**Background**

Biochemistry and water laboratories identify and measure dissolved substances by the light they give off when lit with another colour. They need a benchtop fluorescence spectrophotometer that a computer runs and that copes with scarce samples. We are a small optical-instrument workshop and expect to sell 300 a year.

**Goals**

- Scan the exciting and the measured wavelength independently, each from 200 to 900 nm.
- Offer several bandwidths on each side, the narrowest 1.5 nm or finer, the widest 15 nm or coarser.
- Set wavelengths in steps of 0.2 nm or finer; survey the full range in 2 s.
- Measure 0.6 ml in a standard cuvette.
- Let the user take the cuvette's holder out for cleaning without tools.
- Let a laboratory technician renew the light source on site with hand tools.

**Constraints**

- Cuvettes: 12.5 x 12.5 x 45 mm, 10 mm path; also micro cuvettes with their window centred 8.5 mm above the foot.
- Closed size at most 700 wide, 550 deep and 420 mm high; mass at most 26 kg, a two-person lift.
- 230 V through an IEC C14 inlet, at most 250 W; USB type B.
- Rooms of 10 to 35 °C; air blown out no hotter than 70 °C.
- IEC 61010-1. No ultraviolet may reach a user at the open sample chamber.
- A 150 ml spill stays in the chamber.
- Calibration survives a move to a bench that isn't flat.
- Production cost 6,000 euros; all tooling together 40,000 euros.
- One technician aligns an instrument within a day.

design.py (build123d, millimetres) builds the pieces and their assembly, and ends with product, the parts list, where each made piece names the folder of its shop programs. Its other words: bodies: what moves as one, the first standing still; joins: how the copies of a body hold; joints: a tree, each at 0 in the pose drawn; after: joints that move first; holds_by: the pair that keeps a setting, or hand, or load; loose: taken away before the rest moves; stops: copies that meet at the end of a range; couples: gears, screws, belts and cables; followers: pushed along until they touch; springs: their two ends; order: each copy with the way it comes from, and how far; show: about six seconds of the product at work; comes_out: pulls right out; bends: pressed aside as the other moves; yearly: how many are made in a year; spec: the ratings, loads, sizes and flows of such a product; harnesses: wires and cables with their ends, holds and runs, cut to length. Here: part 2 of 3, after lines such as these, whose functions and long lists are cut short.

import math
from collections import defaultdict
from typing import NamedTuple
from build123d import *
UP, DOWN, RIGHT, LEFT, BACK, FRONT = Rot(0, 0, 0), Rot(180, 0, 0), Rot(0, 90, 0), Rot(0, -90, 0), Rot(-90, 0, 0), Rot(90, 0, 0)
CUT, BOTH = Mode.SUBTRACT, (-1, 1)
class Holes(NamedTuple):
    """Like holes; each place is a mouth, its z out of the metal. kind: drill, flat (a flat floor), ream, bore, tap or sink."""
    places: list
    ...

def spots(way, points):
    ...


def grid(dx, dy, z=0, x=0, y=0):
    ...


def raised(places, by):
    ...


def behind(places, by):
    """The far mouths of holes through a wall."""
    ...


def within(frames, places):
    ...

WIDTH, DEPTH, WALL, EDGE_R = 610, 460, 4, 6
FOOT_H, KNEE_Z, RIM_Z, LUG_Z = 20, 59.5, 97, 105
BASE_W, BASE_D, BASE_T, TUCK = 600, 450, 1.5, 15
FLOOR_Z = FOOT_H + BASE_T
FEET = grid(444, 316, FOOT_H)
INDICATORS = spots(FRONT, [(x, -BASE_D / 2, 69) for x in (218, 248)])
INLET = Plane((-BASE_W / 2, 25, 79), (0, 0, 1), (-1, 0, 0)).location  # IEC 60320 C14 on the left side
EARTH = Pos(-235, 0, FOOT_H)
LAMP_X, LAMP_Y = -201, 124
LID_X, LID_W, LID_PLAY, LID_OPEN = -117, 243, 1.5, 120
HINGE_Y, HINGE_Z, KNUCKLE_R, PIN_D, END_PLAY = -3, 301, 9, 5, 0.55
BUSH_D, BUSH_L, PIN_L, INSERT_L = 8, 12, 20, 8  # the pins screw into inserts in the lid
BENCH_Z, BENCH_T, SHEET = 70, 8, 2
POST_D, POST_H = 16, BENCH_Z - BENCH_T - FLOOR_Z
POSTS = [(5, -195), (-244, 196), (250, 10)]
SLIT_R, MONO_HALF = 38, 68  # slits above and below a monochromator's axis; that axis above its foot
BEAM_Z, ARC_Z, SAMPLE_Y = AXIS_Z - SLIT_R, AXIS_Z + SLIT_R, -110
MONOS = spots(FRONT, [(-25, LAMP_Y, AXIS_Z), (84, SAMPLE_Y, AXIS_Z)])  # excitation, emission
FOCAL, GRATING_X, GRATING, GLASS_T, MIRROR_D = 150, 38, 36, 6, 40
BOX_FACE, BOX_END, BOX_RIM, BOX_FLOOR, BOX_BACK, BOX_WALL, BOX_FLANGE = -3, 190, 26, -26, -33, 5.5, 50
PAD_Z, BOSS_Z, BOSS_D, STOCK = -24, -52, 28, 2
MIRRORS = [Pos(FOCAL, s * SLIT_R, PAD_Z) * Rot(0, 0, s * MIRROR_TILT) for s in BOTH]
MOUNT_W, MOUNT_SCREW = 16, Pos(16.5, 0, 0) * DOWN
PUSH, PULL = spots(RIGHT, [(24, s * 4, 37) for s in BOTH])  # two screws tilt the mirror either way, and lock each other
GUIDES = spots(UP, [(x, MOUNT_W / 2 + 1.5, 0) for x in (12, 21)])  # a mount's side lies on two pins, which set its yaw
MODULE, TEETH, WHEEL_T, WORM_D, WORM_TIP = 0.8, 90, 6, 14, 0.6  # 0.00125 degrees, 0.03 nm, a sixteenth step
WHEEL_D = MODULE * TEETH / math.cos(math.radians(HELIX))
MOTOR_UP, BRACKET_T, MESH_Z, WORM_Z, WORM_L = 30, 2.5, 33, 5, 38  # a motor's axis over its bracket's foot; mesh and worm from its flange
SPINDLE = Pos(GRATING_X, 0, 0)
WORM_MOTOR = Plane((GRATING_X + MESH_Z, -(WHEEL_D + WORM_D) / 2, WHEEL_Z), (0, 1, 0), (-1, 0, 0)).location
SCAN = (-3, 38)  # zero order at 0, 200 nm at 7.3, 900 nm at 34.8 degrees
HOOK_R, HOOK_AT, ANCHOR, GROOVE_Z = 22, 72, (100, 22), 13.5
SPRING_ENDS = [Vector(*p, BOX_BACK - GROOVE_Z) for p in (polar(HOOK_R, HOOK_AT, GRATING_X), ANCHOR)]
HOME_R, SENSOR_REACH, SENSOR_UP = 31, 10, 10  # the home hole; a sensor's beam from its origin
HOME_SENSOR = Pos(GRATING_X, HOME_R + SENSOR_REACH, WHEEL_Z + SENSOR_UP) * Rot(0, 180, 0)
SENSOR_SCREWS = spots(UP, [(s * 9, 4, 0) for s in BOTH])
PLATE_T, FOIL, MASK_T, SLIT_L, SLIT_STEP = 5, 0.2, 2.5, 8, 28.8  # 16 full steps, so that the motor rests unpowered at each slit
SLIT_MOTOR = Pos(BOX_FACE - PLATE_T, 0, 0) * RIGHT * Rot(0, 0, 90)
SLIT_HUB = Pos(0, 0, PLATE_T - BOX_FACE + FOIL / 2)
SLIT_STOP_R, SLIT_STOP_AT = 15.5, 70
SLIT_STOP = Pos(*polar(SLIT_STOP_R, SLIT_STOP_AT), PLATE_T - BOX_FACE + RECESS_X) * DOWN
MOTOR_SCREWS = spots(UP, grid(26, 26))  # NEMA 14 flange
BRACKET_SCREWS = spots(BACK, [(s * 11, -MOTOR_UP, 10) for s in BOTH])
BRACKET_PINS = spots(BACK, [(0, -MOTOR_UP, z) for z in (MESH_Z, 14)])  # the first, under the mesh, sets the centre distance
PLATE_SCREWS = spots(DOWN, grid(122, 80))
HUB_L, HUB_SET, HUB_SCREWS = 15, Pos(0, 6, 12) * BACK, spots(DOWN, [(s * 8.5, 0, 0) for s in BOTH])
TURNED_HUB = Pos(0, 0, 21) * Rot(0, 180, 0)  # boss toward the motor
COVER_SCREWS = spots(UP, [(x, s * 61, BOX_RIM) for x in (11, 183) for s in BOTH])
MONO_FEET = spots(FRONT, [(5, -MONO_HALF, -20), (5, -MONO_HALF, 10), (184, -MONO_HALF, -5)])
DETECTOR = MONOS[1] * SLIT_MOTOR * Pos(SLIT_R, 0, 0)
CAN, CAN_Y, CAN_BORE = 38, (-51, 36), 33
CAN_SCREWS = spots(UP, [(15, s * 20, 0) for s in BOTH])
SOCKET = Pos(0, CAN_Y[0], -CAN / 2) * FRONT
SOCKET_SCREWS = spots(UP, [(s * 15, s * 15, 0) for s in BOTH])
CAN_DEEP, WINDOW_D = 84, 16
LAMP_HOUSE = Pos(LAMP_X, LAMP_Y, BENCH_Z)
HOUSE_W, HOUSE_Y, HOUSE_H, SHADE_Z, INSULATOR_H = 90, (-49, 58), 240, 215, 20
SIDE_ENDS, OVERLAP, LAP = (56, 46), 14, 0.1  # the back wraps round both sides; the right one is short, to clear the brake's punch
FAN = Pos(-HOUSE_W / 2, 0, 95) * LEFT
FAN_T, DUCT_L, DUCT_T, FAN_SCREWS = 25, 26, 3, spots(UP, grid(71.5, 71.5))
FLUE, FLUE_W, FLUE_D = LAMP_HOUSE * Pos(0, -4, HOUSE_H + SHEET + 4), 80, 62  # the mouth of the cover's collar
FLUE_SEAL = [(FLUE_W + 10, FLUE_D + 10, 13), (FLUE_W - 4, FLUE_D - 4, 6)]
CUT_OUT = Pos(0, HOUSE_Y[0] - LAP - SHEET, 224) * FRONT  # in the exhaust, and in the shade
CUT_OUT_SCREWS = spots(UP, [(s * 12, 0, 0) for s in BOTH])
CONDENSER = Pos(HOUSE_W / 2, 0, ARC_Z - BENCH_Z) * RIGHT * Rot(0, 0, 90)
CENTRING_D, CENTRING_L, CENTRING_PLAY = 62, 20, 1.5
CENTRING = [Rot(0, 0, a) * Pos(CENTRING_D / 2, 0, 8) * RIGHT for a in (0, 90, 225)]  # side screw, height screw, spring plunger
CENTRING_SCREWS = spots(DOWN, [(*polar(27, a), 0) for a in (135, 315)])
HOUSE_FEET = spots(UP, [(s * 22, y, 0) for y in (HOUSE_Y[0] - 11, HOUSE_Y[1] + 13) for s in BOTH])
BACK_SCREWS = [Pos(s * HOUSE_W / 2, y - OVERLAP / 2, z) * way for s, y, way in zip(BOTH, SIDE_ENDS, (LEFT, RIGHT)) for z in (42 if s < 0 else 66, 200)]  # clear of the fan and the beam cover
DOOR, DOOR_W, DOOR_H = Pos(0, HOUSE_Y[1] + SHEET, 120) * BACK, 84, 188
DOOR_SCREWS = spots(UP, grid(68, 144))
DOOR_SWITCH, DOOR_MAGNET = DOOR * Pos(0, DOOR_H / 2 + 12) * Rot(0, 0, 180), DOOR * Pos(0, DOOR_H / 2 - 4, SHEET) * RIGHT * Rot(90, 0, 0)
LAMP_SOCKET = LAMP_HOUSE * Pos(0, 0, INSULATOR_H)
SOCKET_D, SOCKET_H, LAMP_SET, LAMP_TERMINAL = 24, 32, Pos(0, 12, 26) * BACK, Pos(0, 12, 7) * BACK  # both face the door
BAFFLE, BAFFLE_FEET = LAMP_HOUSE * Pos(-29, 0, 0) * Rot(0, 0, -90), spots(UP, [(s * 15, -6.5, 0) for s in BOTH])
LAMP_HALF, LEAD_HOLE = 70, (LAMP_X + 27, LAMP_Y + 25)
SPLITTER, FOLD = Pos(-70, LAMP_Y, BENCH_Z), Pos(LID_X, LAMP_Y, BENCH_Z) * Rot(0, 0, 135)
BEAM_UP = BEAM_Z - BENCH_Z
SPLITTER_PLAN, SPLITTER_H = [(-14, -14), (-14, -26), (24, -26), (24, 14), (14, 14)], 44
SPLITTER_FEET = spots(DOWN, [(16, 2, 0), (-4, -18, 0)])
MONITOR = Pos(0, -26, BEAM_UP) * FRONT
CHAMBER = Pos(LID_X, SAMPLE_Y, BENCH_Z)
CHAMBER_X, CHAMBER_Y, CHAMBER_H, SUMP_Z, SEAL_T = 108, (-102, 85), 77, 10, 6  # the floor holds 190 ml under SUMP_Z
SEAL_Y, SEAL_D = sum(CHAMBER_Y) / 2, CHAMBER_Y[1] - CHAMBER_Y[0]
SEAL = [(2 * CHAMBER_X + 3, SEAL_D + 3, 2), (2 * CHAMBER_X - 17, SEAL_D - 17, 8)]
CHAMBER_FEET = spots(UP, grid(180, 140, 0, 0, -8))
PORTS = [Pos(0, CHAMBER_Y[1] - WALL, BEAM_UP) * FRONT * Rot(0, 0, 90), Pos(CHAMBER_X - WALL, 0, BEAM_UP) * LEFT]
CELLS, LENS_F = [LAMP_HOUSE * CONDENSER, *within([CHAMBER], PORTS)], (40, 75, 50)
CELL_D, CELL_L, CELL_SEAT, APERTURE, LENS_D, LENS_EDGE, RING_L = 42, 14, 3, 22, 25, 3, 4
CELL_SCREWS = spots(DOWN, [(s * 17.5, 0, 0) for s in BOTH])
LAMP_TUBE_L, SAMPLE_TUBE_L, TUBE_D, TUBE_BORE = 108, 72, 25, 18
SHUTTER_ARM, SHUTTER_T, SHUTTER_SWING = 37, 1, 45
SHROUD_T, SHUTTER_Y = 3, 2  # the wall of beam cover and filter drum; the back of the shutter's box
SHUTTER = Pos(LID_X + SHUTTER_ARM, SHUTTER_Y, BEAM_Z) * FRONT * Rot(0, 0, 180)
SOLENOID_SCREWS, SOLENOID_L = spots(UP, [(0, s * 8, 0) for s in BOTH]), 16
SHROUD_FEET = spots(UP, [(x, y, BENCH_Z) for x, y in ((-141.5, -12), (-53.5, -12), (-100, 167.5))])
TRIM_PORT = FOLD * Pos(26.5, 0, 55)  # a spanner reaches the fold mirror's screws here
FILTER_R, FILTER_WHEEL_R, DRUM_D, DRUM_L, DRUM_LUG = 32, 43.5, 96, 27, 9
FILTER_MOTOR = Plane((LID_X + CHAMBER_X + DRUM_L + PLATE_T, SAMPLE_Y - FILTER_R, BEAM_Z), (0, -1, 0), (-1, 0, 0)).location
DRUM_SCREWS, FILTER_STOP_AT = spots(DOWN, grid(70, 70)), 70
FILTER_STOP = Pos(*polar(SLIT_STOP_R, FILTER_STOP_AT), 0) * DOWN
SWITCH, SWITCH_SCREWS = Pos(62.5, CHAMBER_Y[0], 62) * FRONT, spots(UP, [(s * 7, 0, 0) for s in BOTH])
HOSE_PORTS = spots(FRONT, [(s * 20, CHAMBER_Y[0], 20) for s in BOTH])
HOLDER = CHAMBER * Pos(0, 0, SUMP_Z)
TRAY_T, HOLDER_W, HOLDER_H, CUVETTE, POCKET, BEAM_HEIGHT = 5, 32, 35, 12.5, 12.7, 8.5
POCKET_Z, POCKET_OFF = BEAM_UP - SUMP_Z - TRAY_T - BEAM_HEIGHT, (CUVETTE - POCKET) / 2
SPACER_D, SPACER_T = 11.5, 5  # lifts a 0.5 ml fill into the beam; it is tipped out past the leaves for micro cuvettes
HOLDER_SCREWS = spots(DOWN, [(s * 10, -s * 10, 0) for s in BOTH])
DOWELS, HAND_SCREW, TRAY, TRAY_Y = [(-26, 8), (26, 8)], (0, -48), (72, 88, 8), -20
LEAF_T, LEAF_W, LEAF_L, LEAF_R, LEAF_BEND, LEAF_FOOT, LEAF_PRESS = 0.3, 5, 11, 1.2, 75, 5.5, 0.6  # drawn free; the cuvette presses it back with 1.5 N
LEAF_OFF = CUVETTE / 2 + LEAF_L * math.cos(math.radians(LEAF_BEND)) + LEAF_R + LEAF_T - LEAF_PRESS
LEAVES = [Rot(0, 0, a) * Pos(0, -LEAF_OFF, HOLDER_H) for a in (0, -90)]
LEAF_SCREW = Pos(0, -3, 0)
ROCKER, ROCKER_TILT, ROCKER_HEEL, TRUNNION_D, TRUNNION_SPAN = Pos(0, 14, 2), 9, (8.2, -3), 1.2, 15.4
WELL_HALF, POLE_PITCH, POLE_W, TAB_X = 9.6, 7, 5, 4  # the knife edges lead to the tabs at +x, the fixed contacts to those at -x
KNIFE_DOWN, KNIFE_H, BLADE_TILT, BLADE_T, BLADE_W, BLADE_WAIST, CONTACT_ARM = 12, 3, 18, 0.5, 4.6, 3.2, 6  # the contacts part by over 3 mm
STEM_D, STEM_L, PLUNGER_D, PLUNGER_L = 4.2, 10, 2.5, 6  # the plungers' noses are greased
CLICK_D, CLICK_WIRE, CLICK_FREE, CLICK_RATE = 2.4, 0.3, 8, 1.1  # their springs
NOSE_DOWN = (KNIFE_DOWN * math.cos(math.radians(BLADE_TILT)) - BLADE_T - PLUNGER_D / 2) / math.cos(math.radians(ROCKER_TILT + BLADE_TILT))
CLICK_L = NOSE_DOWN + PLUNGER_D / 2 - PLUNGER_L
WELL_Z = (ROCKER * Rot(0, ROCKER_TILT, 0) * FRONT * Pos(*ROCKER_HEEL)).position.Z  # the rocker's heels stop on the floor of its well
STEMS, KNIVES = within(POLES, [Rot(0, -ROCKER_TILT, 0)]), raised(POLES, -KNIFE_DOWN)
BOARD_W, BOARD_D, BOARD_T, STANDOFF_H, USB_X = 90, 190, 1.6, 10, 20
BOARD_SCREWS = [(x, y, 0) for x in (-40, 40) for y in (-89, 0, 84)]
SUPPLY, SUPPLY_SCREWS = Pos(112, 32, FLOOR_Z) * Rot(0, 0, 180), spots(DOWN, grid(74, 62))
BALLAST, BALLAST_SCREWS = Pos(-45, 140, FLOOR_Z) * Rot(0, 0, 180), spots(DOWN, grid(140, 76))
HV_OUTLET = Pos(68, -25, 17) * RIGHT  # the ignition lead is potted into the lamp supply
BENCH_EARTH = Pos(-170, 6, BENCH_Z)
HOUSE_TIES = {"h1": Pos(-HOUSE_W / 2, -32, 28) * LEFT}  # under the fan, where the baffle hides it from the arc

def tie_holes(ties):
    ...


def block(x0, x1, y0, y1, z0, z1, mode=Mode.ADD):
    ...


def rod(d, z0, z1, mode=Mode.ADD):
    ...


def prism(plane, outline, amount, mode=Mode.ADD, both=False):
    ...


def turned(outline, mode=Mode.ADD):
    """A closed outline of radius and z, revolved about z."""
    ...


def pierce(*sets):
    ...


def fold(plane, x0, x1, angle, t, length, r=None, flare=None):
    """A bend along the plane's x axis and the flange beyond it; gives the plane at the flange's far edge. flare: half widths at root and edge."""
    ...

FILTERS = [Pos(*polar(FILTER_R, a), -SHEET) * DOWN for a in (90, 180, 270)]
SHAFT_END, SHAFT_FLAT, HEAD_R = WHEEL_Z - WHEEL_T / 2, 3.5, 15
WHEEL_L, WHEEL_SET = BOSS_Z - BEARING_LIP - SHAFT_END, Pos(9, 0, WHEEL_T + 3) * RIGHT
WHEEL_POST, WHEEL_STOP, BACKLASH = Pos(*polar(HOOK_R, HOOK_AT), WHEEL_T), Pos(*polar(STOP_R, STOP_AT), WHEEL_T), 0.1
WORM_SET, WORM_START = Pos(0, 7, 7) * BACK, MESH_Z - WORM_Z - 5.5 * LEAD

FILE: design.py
CENTRING_BORE = [(CELL_D / 2 + CENTRING_PLAY, 0), (CELL_D / 2 + CENTRING_PLAY, CELL_L + 0.15), (TUBE_D / 2 + 0.5, CELL_L + 0.15), (TUBE_D / 2 + 0.5, CENTRING_L)]
CENTRING_HOLES = [Holes(CENTRING[:2], 3, 9, "tap"), Holes(CENTRING[2:], 6, 9, "tap"), Holes(CENTRING_SCREWS, 3, 7, "tap", True)]


def make_centring_ring():
    """The condenser's cell floats in it between two screws and a plunger; 0.3 at the lens moves the arc's image 1 on the slit."""
    with BuildPart() as ring:
        turned([*CENTRING_BORE, (CENTRING_D / 2, CENTRING_L), (CENTRING_D / 2, 0)])
        pierce(*CENTRING_HOLES)
    return ring.part


def tube_outline(length):
    return [(TUBE_D / 2, length), (TUBE_D / 2, 0), (10.2, 0), (10.2, -1.5), (11, -1.5), (11, -PLATE_T + 0.7), (10.3, -PLATE_T)]


def make_light_tube(length):
    with BuildPart() as tube:
        turned([(TUBE_BORE / 2, length), *tube_outline(length), (TUBE_BORE / 2, -PLATE_T)])
    return tube.part


def make_lamp_tube():
    return make_light_tube(LAMP_TUBE_L)


def make_sample_tube():
    return make_light_tube(SAMPLE_TUBE_L)


CAN_HOLES = [Holes([SOCKET], CAN_BORE, CAN_DEEP, "flat", True), Holes(within([SOCKET], SOCKET_SCREWS), 3, 7, "tap", True), Holes([UP], WINDOW_D, 10), Holes(CAN_SCREWS, 3, 6.5, "tap", True)]


def make_detector_housing():
    with BuildPart() as can:
        block(-CAN / 2, CAN / 2, *CAN_Y, -CAN, 0)
        pierce(*CAN_HOLES)
    return can.part


def make_sample_chamber():
    """A seamless tub with the drum for the filter wheel; holder and screws stand on islands, and nothing opens under them."""
    drum = CHAMBER.inverse() * FILTER_MOTOR * Pos(0, 0, PLATE_T)
    with BuildPart() as chamber:
        block(-CHAMBER_X, CHAMBER_X, *CHAMBER_Y, 0, CHAMBER_H)
        with BuildSketch(Plane((0, SEAL_Y, WALL))):
            RectangleRounded(2 * (CHAMBER_X - WALL), SEAL_D - 2 * WALL, 5)
        extrude(amount=CHAMBER_H, mode=CUT)
        with BuildSketch():
            with Locations((0, TRAY_Y)):
                RectangleRounded(TRAY[0] - 6, TRAY[1] - 6, TRAY[2] - 3)
            with Locations(*CHAMBER_FEET):
                Circle(7)
        extrude(amount=SUMP_Z)
        with Locations(drum):
            rod(DRUM_D, 0, DRUM_L + WALL)
        with Locations(*within([drum], DRUM_SCREWS)):
            rod(DRUM_LUG, -DRUM_L - WALL, 0)
        with Locations(drum):
            rod(DRUM_D - 2 * SHROUD_T, 0, DRUM_L, CUT)
        split(bisect_by=Plane.XY.offset(CHAMBER_H), keep=Keep.BOTTOM)
        pierce(Holes(PORTS, APERTURE + 1, WALL), Holes(within(PORTS, behind(CELL_SCREWS, 0)) + within([SWITCH], SWITCH_SCREWS), 3.6, WALL), Holes(HOSE_PORTS, 12, WALL), Holes(raised(CHAMBER_FEET, SUMP_Z), 4.8, SUMP_Z),
               Holes(within([drum], DRUM_SCREWS), 2.4, 10), Holes(spots(UP, [(*p, SUMP_Z) for p in DOWELS]), 4, INSERT_L), Holes([Pos(*HAND_SCREW, SUMP_Z)], 6, INSERT_L))
    return chamber.part


def make_beam_cover():
    """Open to the bench: a box over splitter and fold mirror, a tube, and a box round the shutter that butts on the chamber."""
    wall, slit, front = SAMPLE_Y + CHAMBER_Y[1], (MONOS[0] * SLIT_MOTOR).position.X - 0.3, (SPLITTER * MONITOR).position.Y - SHROUD_T - 0.5
    with BuildPart() as cover:
        with Locations(*SHROUD_FEET):
            rod(14, 0, SHROUD_T)
        for t, mode in ((0, Mode.ADD), (SHROUD_T, CUT)):
            block(LID_X - 19 + t, LID_X + SHUTTER_ARM + 21 - t, wall, SHUTTER_Y - t, BENCH_Z, BENCH_Z + CHAMBER_H - 2 - t, mode)
            block(LID_X - 35 + t, SPLITTER.position.X - t, front + t, LAMP_Y + 38 - t, BENCH_Z, TRIM_PORT.position.Z - t, mode)
            block(LID_X, slit - t, front + t, LAMP_Y + 22 - t, BENCH_Z, BENCH_Z + SPLITTER_H + 5 - t, mode)
            with Locations(Pos(LID_X, 0, BEAM_Z) * BACK):
                rod(32 - 2 * t, SHUTTER_Y - SHROUD_T, front + SHROUD_T, mode)
        with BuildSketch(Plane((SPLITTER.position.X, front, BENCH_Z), (1, 0, 0), (0, 1, 0))):  # passes the monitor diode; the splitter block lies behind it
            SlotCenterToCenter(2 * BEAM_UP, 15, rotation=90)
        extrude(amount=SHROUD_T, mode=CUT)
        pierce(Holes([Pos(slit, LAMP_Y, BEAM_Z) * RIGHT], 16, SHROUD_T), Holes([TRIM_PORT], 22, SHROUD_T), Holes([SHUTTER * DOWN], 6.5, SHROUD_T),
               Holes(within([SHUTTER], behind(SOLENOID_SCREWS, 0)), 3.6, SHROUD_T), Holes(raised(SHROUD_FEET, SHROUD_T), 4.8, SHROUD_T))
    return cover.part


def make_seal(outside, window):
    with BuildPart() as seal:
        with BuildSketch():
            RectangleRounded(*outside)
            RectangleRounded(*window, mode=CUT)
        extrude(amount=-SEAL_T)
    return seal.part


def make_chamber_seal():
    return make_seal(*SEAL)


def make_flue_seal():
    return make_seal(*FLUE_SEAL)


TRAY_HOLES = [Holes([Pos(*DOWELS[0], TRAY_T)], 4.05, TRAY_T, "ream"), Holes([Pos(*HAND_SCREW, TRAY_T)], 5.8, TRAY_T), Holes(HOLDER_SCREWS, 3.6, TRAY_T, "sink")]


def make_holder_plate():
    with BuildPart() as plate:
        with BuildSketch():
            with Locations((0, TRAY_Y)):
                RectangleRounded(*TRAY)
            with Locations(DOWELS[1]):
                SlotOverall(8, 4.4, mode=CUT)
        extrude(amount=TRAY_T)
        pierce(*TRAY_HOLES)
    return plate.part


RELIEFS = Holes(spots(UP, grid(POCKET - 2, POCKET - 2, HOLDER_H, POCKET_OFF, POCKET_OFF)), 4.6, HOLDER_H - POCKET_Z, "flat", True)
LEAF_HOLES, LEAF_RECESS, LEAD_IN = Holes(within(LEAVES, [LEAF_SCREW]), 2, 6, "tap", True), 15, 0.8
HOLDER_HOLES = [Holes([Pos(HOLDER_W / 2, 0, POCKET_Z + BEAM_HEIGHT) * RIGHT, Pos(0, HOLDER_W / 2, POCKET_Z + BEAM_HEIGHT) * BACK], 8, HOLDER_W), Holes(HOLDER_SCREWS, 3, 8.5, "tap", True)]


def leaf_recesses():
    with BuildSketch() as recesses:
        with PolarLocations(LEAF_OFF - 2.7, 2, 180, 180):
            RectangleRounded(5.6, 8, 2.1)
    return recesses.sketch


def make_cuvette_holder():
    with BuildPart() as holder:
        with BuildSketch():
            RectangleRounded(HOLDER_W, HOLDER_W, 3)
        extrude(amount=HOLDER_H)
        with BuildSketch(Plane((POCKET_OFF, POCKET_OFF, POCKET_Z))):
            Rectangle(POCKET, POCKET)
        extrude(amount=HOLDER_H, mode=CUT)
        with BuildSketch(Plane((POCKET_OFF, POCKET_OFF, HOLDER_H))):
            RectangleRounded(POCKET + 2 * LEAD_IN, POCKET + 2 * LEAD_IN, 2)
        extrude(amount=-1.5, taper=45, mode=CUT)
        extrude(Pos(0, 0, HOLDER_H) * leaf_recesses(), -LEAF_RECESS, dir=(0, 0, 1), mode=CUT)
        pierce(RELIEFS, LEAF_HOLES, *HOLDER_HOLES)
    return holder.part


def make_cuvette_spacer():
    with BuildPart() as spacer:
        rod(SPACER_D, 0, SPACER_T)
    return spacer.part


def make_leaf_spring():
    with BuildPart() as leaf:
        block(-LEAF_W / 2, LEAF_W / 2, -LEAF_FOOT, 0, 0, LEAF_T)
        tip = fold(Plane.XY, -LEAF_W / 2, LEAF_W / 2, -LEAF_BEND, LEAF_T, LEAF_L, LEAF_R)
        fold(tip, -LEAF_W / 2, LEAF_W / 2, -45, LEAF_T, 2, LEAF_R)
        pierce(Holes(raised([LEAF_SCREW], LEAF_T), 2.2, LEAF_T))
    return leaf.part


def make_lamp_house():
    """Front and sides, and a shade that hides the flue from the arc."""
    t, x, y0 = SHEET, HOUSE_W / 2 - 2 * SHEET, HOUSE_Y[0]
    with BuildPart() as house:
        block(-x, x, y0, y0 + t, 2 * t, HOUSE_H - t)
        block(-34, 34, y0, y0 + t, SHADE_Z - 2 * t, HOUSE_H, CUT)
        block(-32, 32, y0, y0 + t, 2 * t, SHADE_Z - t)
        fold(Plane((0, y0, SHADE_Z - t), (-1, 0, 0), (0, 1, 0)), -32, 32, 90, t, 70)
        for s, y1 in zip(BOTH, SIDE_ENDS):
            fold(Plane((s * x, y0, 0), (0, 0, s), (0, 1, 0)), *sorted((2 * s * t, s * (HOUSE_H - t))), 90, t, y1 - y0 - 2 * t)
            block(s * (x + 1.5 * t) - t / 2, s * (x + 1.5 * t) + t / 2, y0 + 2 * t, y1, 0, HOUSE_H)
        fold(Plane((0, y0, 2 * t), (1, 0, 0), (0, 1, 0)), 1 - x, x - 1, -90, t, 16)
        pierce(Holes([FAN], 76, t), Holes(within([FAN], FAN_SCREWS), 5.4, t), Holes([CONDENSER], LENS_D, t), Holes(within([CONDENSER], behind(CENTRING_SCREWS, 0)), 3.6, t),
               Holes(raised(HOUSE_FEET[:2], t), 4.8, t), Holes(BACK_SCREWS, 2.3, t), Holes(tie_holes(HOUSE_TIES), 4, t))
    return house.part


def make_lamp_back():
    """Back and roof; it laps over the house's sides and front, so that no seam looks at the arc."""
    t, x, y = SHEET, HOUSE_W / 2 + LAP - SHEET, HOUSE_Y[1] + SHEET
    with BuildPart() as back:
        block(-x, x, y - t, y, 2 * t, HOUSE_H - t)
        for s, side in zip(BOTH, SIDE_ENDS):
            fold(Plane((s * x, y, 0), (0, 0, -s), (0, -1, 0)), *sorted((-2 * s * t, s * (t - HOUSE_H))), 90, t, y - 2 * t - side + OVERLAP)
            block(s * (x + 1.5 * t) - t / 2, s * (x + 1.5 * t) + t / 2, side - OVERLAP, y - 2 * t, 0.3, HOUSE_H + t)
        fold(Plane((0, y, 2 * t), (-1, 0, 0), (0, -1, 0)), 1 - x, x - 1, -90, t, 16, flare=(x - 1, 30))
        roof = fold(Plane((0, y, HOUSE_H - t), (1, 0, 0), (0, -1, 0)), 1 - x, x - 1, 90, t, y - HOUSE_Y[0] + LAP - 3 * t, flare=(HOUSE_W / 2,) * 2)
        fold(roof, -HOUSE_W / 2, HOUSE_W / 2, 90, t, 32)
        with BuildSketch(Plane(DOOR)):
            SlotOverall(DOOR_H - 16, DOOR_W - 16, rotation=90)
        extrude(amount=-t, mode=CUT)
        with BuildSketch(Plane(LAMP_HOUSE.inverse() * FLUE)):
            RectangleRounded(FLUE_W - 8, FLUE_D - 8, 6)
        extrude(amount=-10, mode=CUT)
        pierce(Holes(raised(HOUSE_FEET[2:], t), 4.8, t), Holes(raised(BACK_SCREWS, LAP + t), 3.6, t), Holes(within([DOOR], DOOR_SCREWS), 4.2, t),
               Holes(within([CUT_OUT], CUT_OUT_SCREWS) + within([DOOR_SWITCH], SWITCH_SCREWS), 2.3, t))
    return back.part


def make_lamp_door():
    with BuildPart() as door:
        with BuildSketch():
            RectangleRounded(DOOR_W, DOOR_H, 4)
        extrude(amount=SHEET)
        pierce(Holes(raised(DOOR_SCREWS, SHEET), 3.6, SHEET))
    return door.part


def make_fan_duct():
    """Ends 3 short of the grille: a quarter of the air comes that way, from the floor's slots and over the supplies."""
    with BuildPart() as duct:
        with BuildSketch():
            RectangleRounded(80 + 2 * DUCT_T, 80 + 2 * DUCT_T, 3 + DUCT_T)
        extrude(amount=DUCT_L)
        with BuildSketch(Plane.XY.offset(DUCT_T)):
            RectangleRounded(80, 80, 3)
        extrude(amount=DUCT_L, mode=CUT)
        pierce(Holes([DOWN], 76, DUCT_T), Holes(raised(FAN_SCREWS, DUCT_T), 4.5, DUCT_T))
    return duct.part


def make_lamp_baffle():
    """Keeps the arc's light from the fan and grille, and the fan's draught from the arc."""
    with BuildPart() as baffle:
        block(-25, 25, -11.5, 0, 0, SHEET)
        fold(Plane.XY, -25, 25, 90, SHEET, 122)
        pierce(Holes(raised(BAFFLE_FEET, SHEET), 4.5, SHEET))
    return baffle.part


LAMP_BORE = Holes([Pos(0, 0, SOCKET_H)], 12.1, BENCH_Z + INSULATOR_H + SOCKET_H - ARC_Z + LAMP_HALF, "flat", True)  # the 12 mm cathode cap stands on its floor, the arc on the axis
LAMP_SOCKET_OUTLINE = [(1.9, -8), (2.5, -7.4), (2.5, -1.6), (1.9, -1.6), (1.9, 0), (SOCKET_D / 2, 0), (SOCKET_D / 2, SOCKET_H)]
LAMP_SOCKET_HOLES = [Holes([LAMP_SET], 4, 8, "tap"), Holes([LAMP_TERMINAL], 4, 9, "tap", True)]


def make_lamp_socket():
    with BuildPart() as socket:
        turned([(0, -8), *LAMP_SOCKET_OUTLINE, (0, SOCKET_H)])
        pierce(LAMP_BORE, *LAMP_SOCKET_HOLES)
    return socket.part


def make_controller_board():
    with BuildPart() as board:
        block(-BOARD_W / 2, BOARD_W / 2, -BOARD_D / 2, BOARD_D / 2, 0, BOARD_T)
        pierce(Holes(spots(DOWN, BOARD_SCREWS), 3.2, BOARD_T))
    return board.part


# Bought parts by their outer sizes and mountings
STANDARDS = {"Button screw": "ISO7380", "Cap screw": "ISO4762", "Pan screw": "ISO7045", "Countersunk screw": "ISO10642", "Set screw": "ISO4026", "Hexagon screw": "ISO4017", "Tapping screw": "TAPPING", "Dowel": "ISO2338"}
HEADS = {"Button screw": (1.9, 0.55, 0.15), "Cap screw": (1.75, 1, 1), "Pan screw": (2, 0.8, 0.35), "Tapping screw": (1.9, 0.83, 0.45)}  # diameter, height and rim, in shank diameters
SHAFT_FACE, RING_T, FOOT_SEAT = 2, 0.8, 5.6  # a D shaft's flat from its axis; a ring terminal or toothed washer; under a foot's screw
LOCK = ", thread lock"


def make_fastener(name):
    kind, size = name.removesuffix(LOCK).rsplit(" ", 1)
    d, length = map(float, size.strip("M").split("x"))
    wide, high, rim = (d * k for k in HEADS.get(kind, (0, 0, 0)))
    head = [(d / 2, 0), (wide / 2, 0), (wide / 2, rim), (wide / 4, high)] if high else [(d / 2, -0.62 * d), (1.12 * d, 0)] if kind == "Countersunk screw" else [(d / 2, 0)]
    with BuildPart() as fastener:
        turned([(0, -length), (0.4 * d, -length), (d / 2, 0.1 * d - length), *head, (0, high)])
        with BuildSketch(Plane.XY.offset(high)):
            RegularPolygon(0.3 * d, 6)
        extrude(amount=-0.4 * d, mode=CUT)
    return fastener.part


def make_round(bore, *steps):
    """A round part from steps of diameter, from and to."""
    with BuildPart() as part:
        for step in steps:
            rod(*step)
        if bore:
            rod(bore, -100, 100, CUT)
    return part.part


def make_hexagon(across, height, d, stud=0):
    """A nut, or with a stud a standoff."""
    with BuildPart() as hexagon:
        with BuildSketch():
            RegularPolygon(across / 2, 6, major_radius=False)
        extrude(amount=height)
        rod(d, height - (stud or height), height, CUT)
        if stud:
            rod(d, -stud, 0)
    return hexagon.part


def make_trim_screw():
    with BuildPart() as screw:
        add(make_hexagon(5.5, 2, 3))
        rod(3, -16, 2)
    return screw.part


def make_insert():
    return make_round(4, (5, -6, 0))


def make_insert_m5():
    return make_round(5, (6, -INSERT_L, 0))


def make_dowel(d, length):
    return make_round(0, (d, 0, length))


def make_hinge_pin():
    """A headless screw with a plain shank, DIN 427."""
    with BuildPart() as pin:
        rod(PIN_D, -INSERT_L, PIN_L - INSERT_L)
        block(-0.4, 0.4, -PIN_D, PIN_D, PIN_L - INSERT_L - 1.6, PIN_L, CUT)
    return pin.part


def make_plug(d, wall):
    return make_round(0, (d + 3, 0, 1.5), (d, -wall, 0), (d + 2, -wall - 1.5, -wall))


def make_shield():
    with BuildPart() as shield:
        rod(CAN_BORE - 0.2, -CAN_DEEP, -15)
        rod(CAN_BORE - 1.8, -CAN_DEEP, -15, CUT)
        pierce(Holes([SOCKET.inverse()], WINDOW_D, 10))
    return shield.part


def make_hinge_bush():
    return make_round(PIN_D + 0.06, (BUSH_D, 0, BUSH_L))


def make_foot():
    with BuildPart() as foot:
        turned([(6.5, -FOOT_H), (16, -FOOT_H), (19, 0), (3.2, 0), (3.2, -FOOT_SEAT), (6.5, -FOOT_SEAT)])
        fillet(foot.edges().sort_by_distance((16, 0, -FOOT_H))[0], 2)
    return foot.part


def make_inlet():
    with BuildPart() as inlet:
        block(-15.5, 15.5, -25.75, 25.75, 0, 3)
        block(-13.55, 13.55, -23.55, 23.55, -24, 0)
        for s in BOTH:
            prism(Plane.XZ, [(s * 13.25, -1.6), (s * 14.4, -1.6), (s * 13.25, -8.5)], 4, both=True)
        prism(Plane.XY.offset(-13.5), [(-12.3, -21.8), (12.3, -21.8), (12.3, -10.2), (7.3, -5.2), (-7.3, -5.2), (-12.3, -10.2)], 17, CUT)
        with Locations((-7, -15.5, -6), (7, -15.5, -6), (0, -11.5, -6)):
            Box(2, 4, 15)
        block(-12, 12, -3.7, 4.3, 2.5, 3, CUT)  # fuse drawer
        block(-WELL_HALF, WELL_HALF, 7.5, 20.5, WELL_Z, 3, CUT)
        with Locations(ROCKER * FRONT):
            Cylinder(TRUNNION_D / 2 + 0.05, TRUNNION_SPAN + 0.4, mode=CUT)
        for knife in KNIVES:
            with Locations(knife):
                block(-WELL_HALF, WELL_HALF, -POLE_W / 2, POLE_W / 2, -KNIFE_H, KNIFE_DOWN, CUT)
                with GridLocations(0, BLADE_WAIST + 1.2, 1, 2):  # ears in the blade's notches
                    block(-0.4, 0.4, -0.5, 0.5, -KNIFE_H, 1)
            prism(Plane(knife * FRONT), [(0, 0), (-0.4, -0.6), (-0.4, -KNIFE_H), (0.4, -KNIFE_H), (0.4, -0.6)], POLE_W / 2, both=True)
            with Locations(*(knife * Rot(0, s * BLADE_TILT, 0) * Pos(s * CONTACT_ARM, 0, 0) for s in BOTH)):  # fixed contact, dead rest
                block(-0.5, 0.5, -BLADE_WAIST / 2, BLADE_WAIST / 2, -KNIFE_H, 0)
        with Locations(*grid(2 * TAB_X, POLE_PITCH, -28, 0, ROCKER.position.Y), (-7, -15.5, -28), (7, -15.5, -28), EARTH_TAB):
            Box(0.8, 4.8, 8)
    return inlet.part


def make_rocker():
    x, z = ROCKER_HEEL
    with BuildPart() as rocker:
        prism(Plane(ROCKER * Rot(0, -ROCKER_TILT, 0) * FRONT), [(-8.8, 3.2), (0, 1.8), (8.8, 3.2), (x, z), (-x, z)], 6.3, both=True)
        with Locations(ROCKER * FRONT):
            Cylinder(TRUNNION_D / 2, TRUNNION_SPAN)
        with Locations(*STEMS):
            rod(STEM_D, -STEM_L, 0)
            rod(PLUNGER_D + 0.1, -STEM_L, 0, CUT)
    return rocker.part


def make_rocker_spring():
    return make_round(CLICK_D - 2 * CLICK_WIRE, (CLICK_D, 0, CLICK_L))


def make_rocker_plunger():
    with BuildPart() as plunger:
        Sphere(PLUNGER_D / 2)
        rod(PLUNGER_D, 0, PLUNGER_L - PLUNGER_D / 2)
    return plunger.part


def make_contact_blade():
    with BuildPart() as blade:
        block(-CONTACT_ARM - 1, CONTACT_ARM + 1, -BLADE_W / 2, BLADE_W / 2, 0, BLADE_T)
        with GridLocations(0, BLADE_WAIST + 2, 1, 2):
            block(-0.7, 0.7, -1, 1, 0, BLADE_T, CUT)
    return blade.part


def make_bezel():
    with BuildPart() as bezel:
        turned([(0, -18), (7, -18), (7, 0), (8.5, 0), (8.5, 1), (7, 2.5), (6, 2.5), (5, 1), (0, 1)])
    return bezel.part


def make_jewel():
    with BuildPart() as jewel:
        rod(10, 1, 3)
        fillet(jewel.edges().sort_by(Axis.Z)[-1], 1.5)
    return jewel.part


def make_lens(radius, d=LENS_D, edge=LENS_EDGE):
    """Plano-convex, or with a negative radius plano-concave, on its flat back."""
    with BuildPart() as lens:
        with BuildSketch(Plane.XZ):
            with BuildLine():
                face = RadiusArc((0, edge + sag(radius, d)), (d / 2, edge), radius)
                Polyline(face @ 1, (d / 2, 0), (0, 0), face @ 0)
            make_face()
        revolve(axis=Axis.Z)
    return lens.part


def sag(radius, d):
    return radius * (1 - math.sqrt(1 - (d / 2 / radius) ** 2))


def make_supply(size, screws, depth):
    with BuildPart() as supply:
        Box(*size, align=(Align.CENTER, Align.CENTER, Align.MIN))
        block(size[0] / 2 - 17, size[0], -size[1], size[1], 20, size[2], CUT)  # the terminals' end
        pierce(Holes(screws, 3, depth))
    return supply.part


def make_lamp_supply():
    return make_supply(BALLAST_SIZE, BALLAST_SCREWS, 6) + HV_OUTLET * make_round(0, (16, 0, 22))

def make_stepper_motor():
    with BuildPart() as motor:
        with BuildSketch() as flange:
            Rectangle(35, 35)
            chamfer(flange.vertices(), 4)
        extrude(amount=-34)
        rod(22, 0, 2)
        rod(5.1, -10, 2, CUT)
        pierce(Holes(MOTOR_SCREWS, 3, 4))
    return motor.part


def make_d_shaft():
    with BuildPart() as shaft:
        rod(4.98, -10, 22)
        block(-3, 3, SHAFT_FACE, 3, 7, 22, CUT)
    return shaft.part


def make_solenoid():
    with BuildPart() as solenoid:
        rod(26, -SOLENOID_L, 0)
        rod(5.1, -10, 0, CUT)
        pierce(Holes(SOLENOID_SCREWS, 3, 6))
    return solenoid.part


def make_slot_sensor():
    with BuildPart() as sensor:
        block(-12.5, 12.5, 0, 8, 0, 3)
        block(-3, 3, -SENSOR_REACH - 3, 8, 0, 2 * SENSOR_UP)
        block(-3, 3, -SENSOR_REACH - 3, -3, SENSOR_UP - 4, SENSOR_UP + 4, CUT)
        block(-5, 5, 6, 12, SENSOR_UP - 3, SENSOR_UP + 3)
        pierce(Holes(raised(SENSOR_SCREWS, 3), 3.4, 3))
    return sensor.part


def make_tube_socket():
    with BuildPart() as socket:
        rod(CAN_BORE - 0.2, -2, 0)
        block(-CAN / 2, CAN / 2, -CAN / 2, CAN / 2, 0, 3)
        rod(32, 3, 43)
        pierce(Holes(raised(SOCKET_SCREWS, 3), 3.4, 3))
    return socket.part


def make_xenon_lamp():
    with BuildPart() as bulb:
        rod(10, 18 - LAMP_HALF, LAMP_HALF - 18)
        Sphere(10)
    return bulb.part


def make_fan_frame():
    with BuildPart() as frame:
        with BuildSketch():
            RectangleRounded(80, 80, 4)
            Circle(38.2, mode=CUT)
        extrude(amount=FAN_T)
        rod(35, 0, 3)
        for angle in (45, 135):
            Box(78, 4, 3, (0, 0, angle), (Align.CENTER, Align.CENTER, Align.MIN))
        pierce(Holes(raised(FAN_SCREWS, FAN_T), 4.3, FAN_T))
    return frame.part


def make_fan_rotor():
    with BuildPart() as rotor:
        rod(35, 3.2, 24)
        with Locations((0, 0, 14)):
            with PolarLocations(25, 7):
                Box(22, 20, 1.2, (40, 0, 0))
    return rotor.part


def make_cut_out():
    with BuildPart() as thermostat:
        with BuildSketch():
            SlotOverall(32, 8)
        extrude(amount=1)
        rod(17, 0, 11)
        with Locations((0, -5, 15), (0, 5, 15)):
            Box(6.3, 0.8, 10)
        pierce(Holes(raised(CUT_OUT_SCREWS, 1), 3.4, 1))
    return thermostat.part


def make_reed_switch():
    with BuildPart() as switch:
        block(-11.5, 11.5, -3.5, 3.5, 0, 3)
        block(-11.5, 11.5, 3.5, 10.5, 0, 6)
        pierce(Holes(raised(SWITCH_SCREWS, 3), 3.3, 3))
    return switch.part


def make_insulator():
    with BuildPart() as insulator:
        rod(20, 0, INSULATOR_H)
        pierce(Holes([DOWN, Pos(0, 0, INSULATOR_H)], 5, 9))
    return insulator.part


def make_cuvette():
    with BuildPart() as cuvette:
        block(-CUVETTE / 2, CUVETTE / 2, -CUVETTE / 2, CUVETTE / 2, 0, 45)
        block(-5, 5, -5, 5, 1.25, 45, CUT)
    return cuvette.part


def make_plate(width, height, thickness):
    return Box(thickness, width, height, align=(Align.MAX, Align.CENTER, Align.CENTER))


# Where each copy sits, what it moves with, what it is joined to, and the way it goes in
AT, BODIES, JOINS, JOINTS, COUPLES, STOPS, SPRINGS, FOLLOWERS = defaultdict(list), defaultdict(list, frame=[]), [], [], [], [], [], []
X, Y, Z, NX, NY, NZ = (1, 0, 0), (0, 1, 0), (0, 0, 1), (-1, 0, 0), (0, -1, 0), (0, 0, -1)


def xyz(place, *point):
    return [round(v, 3) for v in (place * Pos(*point or (0, 0, 0))).position]


def heading(place, way):
    return [round(v, 4) for v in (place * Pos(*way)).position - place.position]


def last(name):
    return f"{name}-{len(AT[name])}"


def fit(names, places, way=Z, body="frame", to=(), travel=40, **more):
    """Steps that bring in a piece, or a bought unit's parts, along its own axis way. The last part moves with body; the first is joined: to (piece, how)."""
    steps, names = {}, names.split(" + ")
    for place in places:
        step = steps.setdefault(tuple(heading(place, way)), {"put": [], "from": heading(place, way), "travel": travel, **more})
        for name in names:
            AT[name].append(place)
            step["put"].append(last(name))
        BODIES[body].append(last(names[-1]))
        if to:
            JOINS.append([last(names[0]), last(to[0]), to[1]])
    return list(steps.values())


def screws(name, frame, places, over=0, body="frame"):
    return fit(name, within([frame], raised(places, over)), body=body, travel=float(name.removesuffix(LOCK).split("x")[-1]) + 2)


def earthing(name, frame, places, over):
    """Screws on toothed washers, which bite through paint and anodising."""
    return fit("Toothed washer", within([frame], raised(places, over)), travel=10) + screws(name, frame, places, over + RING_T)


def group(name, steps, frame=UP, way=Z, travel=80, **more):
    return [{"group": name, "steps": steps}, {"put": ["@" + name], "from": heading(frame, way), "travel": travel, **more}]


def hinge(name, place, axis=Z, **more):
    JOINTS.append({"name": name, "type": "hinge", "on": "frame", "moves": name, "at": xyz(place), "axis": heading(place, axis), **more})


def set_screw(frame, mouth, tip, body, length=5):
    """Its tip bears on a flat, tip below the hole's mouth."""
    return screws(f"Set screw M3x{length}{LOCK}", frame, [mouth], length - tip, body)


def hub_with(disc, thickness, frame, body, way, extra=lambda: []):
    steps = fit(disc, [frame], body=body) + extra() + fit("Hub", [frame], body=body) + screws("Pan screw M2x5", frame, HUB_SCREWS, thickness, body)
    return group(body + " hub", steps, frame, way, 25)


def dog_hinge(body, frame, pin, start):
    """A motor that homes by running its hub's long set screw against a pin; start: the angle from the screw to the pin."""
    free = math.degrees(math.asin(3 / SLIT_STOP_R))
    hinge(body, frame, range=[round(start + free, 1), round(start + 360 - free, 1)])
    STOPS.extend({"joint": body, "at": end, "between": [last("Set screw M3x16" + LOCK), pin]} for end in JOINTS[-1]["range"])


def mounted_mirror(mirror, frame, height):
    steps = fit("Mirror mount", [frame]) + screws("Hexagon screw M3x16" + LOCK, frame, [*raised([PUSH], 3), PULL]) + fit(mirror, [frame * Pos(GLASS_T, 0, height) * LEFT], to=("Mirror mount", "glue"))
    return group(f"mirror {len(AT['Mirror mount'])}", steps, frame)


def lens_in_cell(lens, k):
    cell, radius = CELLS[k], SILICA * LENS_F[k]
    ring = CELL_SEAT + LENS_EDGE + sag(radius, LENS_D) - sag(radius, APERTURE - 1)
    steps = fit("Lens cell", [cell]) + fit(lens, [cell * Pos(0, 0, CELL_SEAT)]) + fit("Lens ring", [cell * Pos(0, 0, ring)])
    return group(lens.lower(), steps, cell, travel=10)


def monochromator(side, m, entry):
    """entry: how far its light tube slides into what stands before it."""
    worm, grating, slit = (f"{side} {what}" for what in ("worm", "grating", "slit"))
    spindle, drive, plate, sensor = m * SPINDLE, m * WORM_MOTOR, m * SLIT_MOTOR, m * HOME_SENSOR
    wheel, pull = spindle * Pos(0, 0, SHAFT_END), (SPRING_ENDS[1] - SPRING_ENDS[0]).normalized()
    pressed, inner = ("Monochromator housing", "press"), len(AT["Bearing inner ring"])
    steps = fit("Monochromator housing", [m]) + fit("Dowel 3x14", [plate * SLIT_STOP * DOWN], NZ, to=pressed) + fit("Spring post", [m * Pos(*ANCHOR, BOX_BACK) * DOWN], to=pressed)
    stop = last("Dowel 3x14")
    steps += fit("Dowel 3x14", raised(within([drive], BRACKET_PINS), BOX_BACK - BOX_FLOOR) + raised(within([m], within(MIRRORS, GUIDES)), BOX_BACK - PAD_Z), to=pressed)
    steps += fit("Bearing outer ring + Bearing inner ring", [spindle * Pos(0, 0, PAD_Z), spindle * Pos(0, 0, BOSS_Z) * DOWN], body=grating, to=pressed)
    steps += group(grating, fit("Grating shaft", [spindle], body=grating) + fit("Grating", [spindle], X, grating, ("Grating shaft", "glue")), m)
    JOINS.extend([f"Bearing inner ring-{inner + k}", last("Grating shaft"), "glue"] for k in (1, 2))  # retaining compound, set with the end play taken up
    hinge(worm, drive, range=[TEETH * end for end in SCAN])
    motor = fit("Motor bracket", [drive]) + fit("Stepper motor + Motor shaft", [drive], NZ, worm) + screws("Button screw M3x6", drive, MOTOR_SCREWS, BRACKET_T)
    steps += group(worm, motor + fit("Worm", [drive * Pos(0, 0, WORM_Z)], body=worm) + set_screw(drive * Pos(0, 0, WORM_Z), WORM_SET, 7 - SHAFT_FACE, worm), m, NZ)
    steps += screws("Button screw M4x8", drive, BRACKET_SCREWS, BRACKET_T)
    steps += group(side + " wheel", fit("Worm wheel", [wheel], body=grating) + fit("Spring post", [wheel * WHEEL_POST], body=grating, to=("Worm wheel", "press"))
                   + fit("Stop pin", [wheel * WHEEL_STOP], body=grating, to=("Worm wheel", "press")), m, NZ, 20,
                   lead=round(math.pi * WHEEL_D * WORM_D / MODULE), at=xyz(wheel))
    steps += set_screw(wheel, WHEEL_SET, 9 - SHAFT_FLAT, grating) + fit("Preload spring", [m * Plane(SPRING_ENDS[0] + pull * 1.5, (0, 0, 1), pull).location], NY)
    steps += screws("Standoff M3x20", sensor, SENSOR_SCREWS, -20) + fit("Slot sensor", [sensor], Y) + screws("Button screw M3x6", sensor, SENSOR_SCREWS, 3)
    for place in MIRRORS:
        steps += mounted_mirror("Concave mirror", m * place, -PAD_Z) + fit("Large washer M4", raised([m * place * MOUNT_SCREW], PAD_Z - BOX_BACK)) + screws("Cap screw M4x16", m * place, [MOUNT_SCREW], PAD_Z - BOX_BACK + 1)
    face = fit("Slit plate", [plate]) + fit("Slit mask", [plate], to=("Slit plate", "glue")) + fit("Stepper motor + Motor shaft", [plate], NZ, slit) + screws("Button screw M3x8", plate, MOTOR_SCREWS, PLATE_T)
    if side == "emission":
        face += fit("Detector housing", [DETECTOR], NZ) + screws("Countersunk screw M3x10", DETECTOR, CAN_SCREWS, PLATE_T)
        face += fit("Magnetic shield", [DETECTOR * SOCKET], to=("Detector housing", "glue"), travel=85)
        face += fit("Tube socket + Photomultiplier", [DETECTOR * SOCKET], travel=85) + screws("Button screw M3x8", DETECTOR * SOCKET, SOCKET_SCREWS, 3)
    face += hub_with("Slit disc", FOIL, plate * SLIT_HUB, slit, Z) + fit("Sample tube" if side == "emission" else "Lamp tube", [plate * Pos(-SLIT_R if side == "emission" else SLIT_R, 0, 0) * DOWN])
    steps += group(slit, face, m, NX, 30) + screws("Cap screw M4x12", plate, PLATE_SCREWS) + set_screw(plate * SLIT_HUB, HUB_SET, 6 - SHAFT_FACE, slit, 16)
    dog_hinge(slit, plate, stop, SLIT_STOP_AT - 90)
    hinge(grating, spindle, range=list(SCAN))
    STOPS.extend({"joint": grating, "at": end, "between": [last("Stop pin"), last("Monochromator housing")]} for end in SCAN)
    COUPLES.append({"follows": grating, "drive": worm, "ratio": 1 / TEETH, "between": [last("Worm wheel"), last("Worm")]})
    SPRINGS.append({"copy": last("Preload spring"), "from": [grating, xyz(m, *(SPRING_ENDS[0] + pull * 1.5))], "to": ["frame", xyz(m, *(SPRING_ENDS[1] - pull * 1.5))]})
    steps += fit("Monochromator cover", [m]) + screws("Button screw M3x6", m, COVER_SCREWS, SHEET)
    return [{"group": side, "steps": steps}, {"put": ["@" + side], "path": [[entry, 0, 0], [0, 0, 150]]}] + screws("Cap screw M4x16", m, MONO_FEET, BENCH_T)


def sample_chamber():
    wheel, cast_in = FILTER_MOTOR * TURNED_HUB, ("Sample chamber", "overmould")
    steps = fit("Sample chamber", [CHAMBER]) + fit("Dowel 4x12", within([HOLDER], spots(UP, [(*p, -INSERT_L) for p in DOWELS])), to=cast_in) + fit("Insert M5", [HOLDER * Pos(*HAND_SCREW)], to=cast_in)
    for k, lens in ((1, "Excitation lens"), (2, "Emission lens")):
        steps += lens_in_cell(lens, k) + screws("Button screw M3x10", CELLS[k], CELL_SCREWS, WALL)
    steps += fit("Blind grommet", within([CHAMBER], HOSE_PORTS), travel=8) + fit("Lid switch", [CHAMBER * SWITCH]) + screws("Button screw M3x10", CHAMBER * SWITCH, SWITCH_SCREWS, 3)
    steps += fit("Nut M3", within([CHAMBER * SWITCH], behind(SWITCH_SCREWS, WALL)), travel=10)
    filters = lambda: fit("Order filter", within([wheel], FILTERS), body="filter", to=("Filter wheel", "glue"))
    drive = fit("Filter plate", [FILTER_MOTOR]) + fit("Dowel 3x14", [FILTER_MOTOR * FILTER_STOP * DOWN], to=("Filter plate", "press"))
    drive += fit("Stepper motor + Motor shaft", [FILTER_MOTOR], NZ, "filter") + screws("Button screw M3x8", FILTER_MOTOR, MOTOR_SCREWS, PLATE_T)
    drive += hub_with("Filter wheel", SHEET, wheel, "filter", NZ, filters) + set_screw(wheel, HUB_SET, 6 - SHAFT_FACE, "filter", 16)
    dog_hinge("filter", FILTER_MOTOR, last("Dowel 3x14"), FILTER_STOP_AT - 90)
    steps += group("filter", drive, FILTER_MOTOR, NZ, 30) + screws("Tapping screw 2.9x13", FILTER_MOTOR, DRUM_SCREWS)
    return group("chamber", steps, travel=100) + screws("Button screw M4x16", CHAMBER, CHAMBER_FEET, SUMP_Z)


def transfer_optics():
    splitter = fit("Splitter block", [SPLITTER]) + fit("Splitter plate", [SPLITTER * Pos(0, 0, BEAM_UP) * Rot(0, 0, -45)], NX, to=("Splitter block", "glue"))
    splitter += fit("Monitor photodiode", [SPLITTER * MONITOR], to=("Splitter block", "glue"))
    shroud = fit("Beam cover", [UP]) + fit("Hole plug", [TRIM_PORT], travel=8) + fit("Solenoid + Solenoid shaft", [SHUTTER], NZ, "shutter") + screws("Button screw M3x8", SHUTTER, SOLENOID_SCREWS, SHROUD_T)
    shroud += hub_with("Shutter blade", SHUTTER_T, SHUTTER * TURNED_HUB, "shutter", NZ) + set_screw(SHUTTER * TURNED_HUB, HUB_SET, 6 - SHAFT_FACE, "shutter")
    return (group("splitter", splitter) + screws("Cap screw M4x16", SPLITTER, SPLITTER_FEET, BENCH_T) + fit("Dowel 3x14", within([FOLD], raised(GUIDES, -BENCH_T)), to=("Bench", "press"))
            + mounted_mirror("Fold mirror", FOLD, BEAM_UP) + screws("Cap screw M4x16", FOLD, [MOUNT_SCREW], BENCH_T)
            + group("beam cover", shroud, travel=100) + screws("Button screw M4x8", UP, SHROUD_FEET, SHROUD_T))


def lamp_house():
    below, fan = LAMP_HOUSE * Pos(0, 0, -BENCH_T) * DOWN, LAMP_HOUSE * FAN
    steps = fit("Insulator", [LAMP_HOUSE]) + fit("Large washer M5", [below]) + screws("Cap screw M5x16", below, [UP], 1) + fit("Lamp socket", [LAMP_SOCKET])
    steps += fit("Xenon lamp + Cathode cap + Anode cap", [ARC]) + screws("Set screw M4x6", LAMP_SOCKET, [LAMP_SET])
    steps += fit("Lamp baffle", [BAFFLE]) + screws("Button screw M4x8", BAFFLE, BAFFLE_FEET, SHEET)
    house = fit("Lamp house", [LAMP_HOUSE]) + fit("Clinch nut M4", within([fan], behind(FAN_SCREWS, SHEET)), to=("Lamp house", "press"), travel=10) + lens_in_cell("Condenser lens", 0)
    on_cell = raised(CENTRING, (CELL_D - CENTRING_D) / 2)
    house += fit("Centring ring", CELLS[:1]) + screws("Button screw M3x8", CELLS[0], CENTRING_SCREWS, SHEET)
    house += screws("Cap screw M3x12", CELLS[0], on_cell[:2], 12) + fit("Spring plunger", [CELLS[0] * on_cell[2]], travel=15)
    house += fit("Fan frame + Fan rotor", [fan], body="fan") + fit("Fan duct", raised([fan], FAN_T)) + screws("Cap screw M4x35", fan, FAN_SCREWS, FAN_T + DUCT_T)
    return steps + group("lamp house", house, travel=270) + earthing("Button screw M4x8", LAMP_HOUSE, HOUSE_FEET[:2], SHEET)


def lamp_back():
    door, cut_out, switch = (LAMP_HOUSE * place for place in (DOOR, CUT_OUT, DOOR_SWITCH))
    steps = fit("Lamp back", [LAMP_HOUSE]) + fit("Clinch nut M3", within([door], behind(DOOR_SCREWS, SHEET)), to=("Lamp back", "press"), travel=10)
    steps += fit("Thermal cut-out", [cut_out]) + screws("Tapping screw 2.9x6.5", cut_out, CUT_OUT_SCREWS, 1) + fit("Door switch", [switch]) + screws("Tapping screw 2.9x6.5", switch, SWITCH_SCREWS, 3)
    steps = group("lamp back", steps, travel=250) + screws("Tapping screw 2.9x6.5", LAMP_HOUSE, BACK_SCREWS, LAP + SHEET) + screws("Button screw M4x8", LAMP_HOUSE, HOUSE_FEET[2:], SHEET)
    steps += group("lamp door", fit("Lamp door", [door]) + fit("Door magnet", [LAMP_HOUSE * DOOR_MAGNET], NX, to=("Lamp door", "glue")), door, travel=20)
    return steps + screws("Button screw M3x6", door, DOOR_SCREWS, SHEET)


def bench():
    posts = spots(UP, [(*p, FLOOR_Z) for p in POSTS])
    steps = fit("Bench", [UP]) + fit("Bench post", posts, NZ) + screws("Button screw M6x16", UP, posts, POST_H + BENCH_T)
    steps += fit("Lead grommet", [Pos(*LEAD_HOLE, BENCH_Z)]) + fit("Toothed washer", [BENCH_EARTH])
    steps += sample_chamber() + transfer_optics() + lamp_house() + monochromator("excitation", MONOS[0], 7) + monochromator("emission", MONOS[1], 24)
    steps = group("bench", steps, travel=100) + fit("Large washer M6", behind(posts, BASE_T), travel=10) + screws("Cap screw M6x12", UP, behind(posts, BASE_T), 1.6)
    steps += fit("Pan screw M4x8", raised([LAMP_SOCKET * LAMP_TERMINAL], RING_T), travel=60) + fit("Terminal nut", [ARC * Pos(0, 0, LAMP_HALF + RING_T)], travel=15)
    return steps + screws("Pan screw M4x8", BENCH_EARTH, [UP], 2 * RING_T) + fit("Earth nut", [STRAP * Pos(0, 0, RING_T)])


def inlet():
    """Bought whole, with its switch inside."""
    steps = fit("Inlet + Rocker", [INLET], body="rocker", to=("Base", "snap"))
    hinge("rocker", INLET * ROCKER, Y, range=[0, 2 * ROCKER_TILT])
    STOPS.extend({"joint": "rocker", "at": end, "between": ["Rocker-1", "Inlet-1"]} for end in JOINTS[-1]["range"])
    for pole, stem, knife in zip(("live", "neutral"), within([INLET], STEMS), within([INLET], KNIVES)):
        plunger, blade = f"{pole} plunger", f"{pole} blade"
        for name, place, body in (("Rocker spring", stem * Pos(0, 0, -CLICK_L), "rocker"), ("Rocker plunger", stem * Pos(0, 0, -NOSE_DOWN), plunger), ("Contact blade", knife * Rot(0, BLADE_TILT, 0), blade)):
            steps[0]["put"] += fit(name, [place], body=body)[0]["put"]
        hinge(blade, knife, NY, range=[0, 2 * BLADE_TILT])
        STOPS.extend({"joint": blade, "at": end, "between": [last("Contact blade"), "Inlet-1"]} for end in JOINTS[-1]["range"])
        JOINTS.append({"name": plunger, "type": "slide", "on": "rocker", "moves": plunger, "at": xyz(stem), "axis": heading(stem, Z), "range": [0, 2]})
        rides = {"joint": plunger, "between": [last("Rocker plunger"), last("Contact blade")], "toward": -1}
        FOLLOWERS.extend([rides, {"joint": blade, "between": rides["between"][::-1], "toward": 1}, rides])  # the nose rides up the blade, tips it, and rides down it
        SPRINGS.append({"copy": last("Rocker spring"), "from": [plunger, xyz(stem, 0, 0, -CLICK_L)], "to": ["rocker", xyz(stem)]})
    return steps


def base():
    steps = fit("Base", [UP]) + fit("Clinch nut M6", raised(spots(UP, FEET), BASE_T), to=("Base", "press")) + fit("Earth stud", [EARTH], NZ, to=("Base", "press")) + fit("Foot", spots(UP, FEET), NZ)
    steps += screws("Button screw M6x12", UP, spots(DOWN, FEET), FOOT_SEAT)
    steps += inlet() + fit("Arc indicator + Arc jewel", INDICATORS[:1]) + fit("Power indicator + Power jewel", INDICATORS[1:])
    JOINS.extend([f"{lamp} jewel-1", f"{lamp} indicator-1", "glue"] for lamp in ("Arc", "Power"))  # each comes fixed in its bought bezel
    steps += fit("Indicator nut", behind(INDICATORS, BASE_T), travel=25) + fit("Power supply", [SUPPLY])
    steps += fit("Washer M3", within([SUPPLY], raised(SUPPLY_SCREWS, BASE_T))) + screws("Button screw M3x4", SUPPLY, SUPPLY_SCREWS, BASE_T + 0.5)  # no more than 2 may enter
    return steps + fit("Lamp supply", [BALLAST]) + screws("Button screw M3x6", BALLAST, BALLAST_SCREWS, BASE_T) + fit("Toothed washer", [EARTH * Pos(0, 0, BASE_T)]) + fit("Earth nut", [EARTH * Pos(0, 0, BASE_T + 2 * RING_T)])
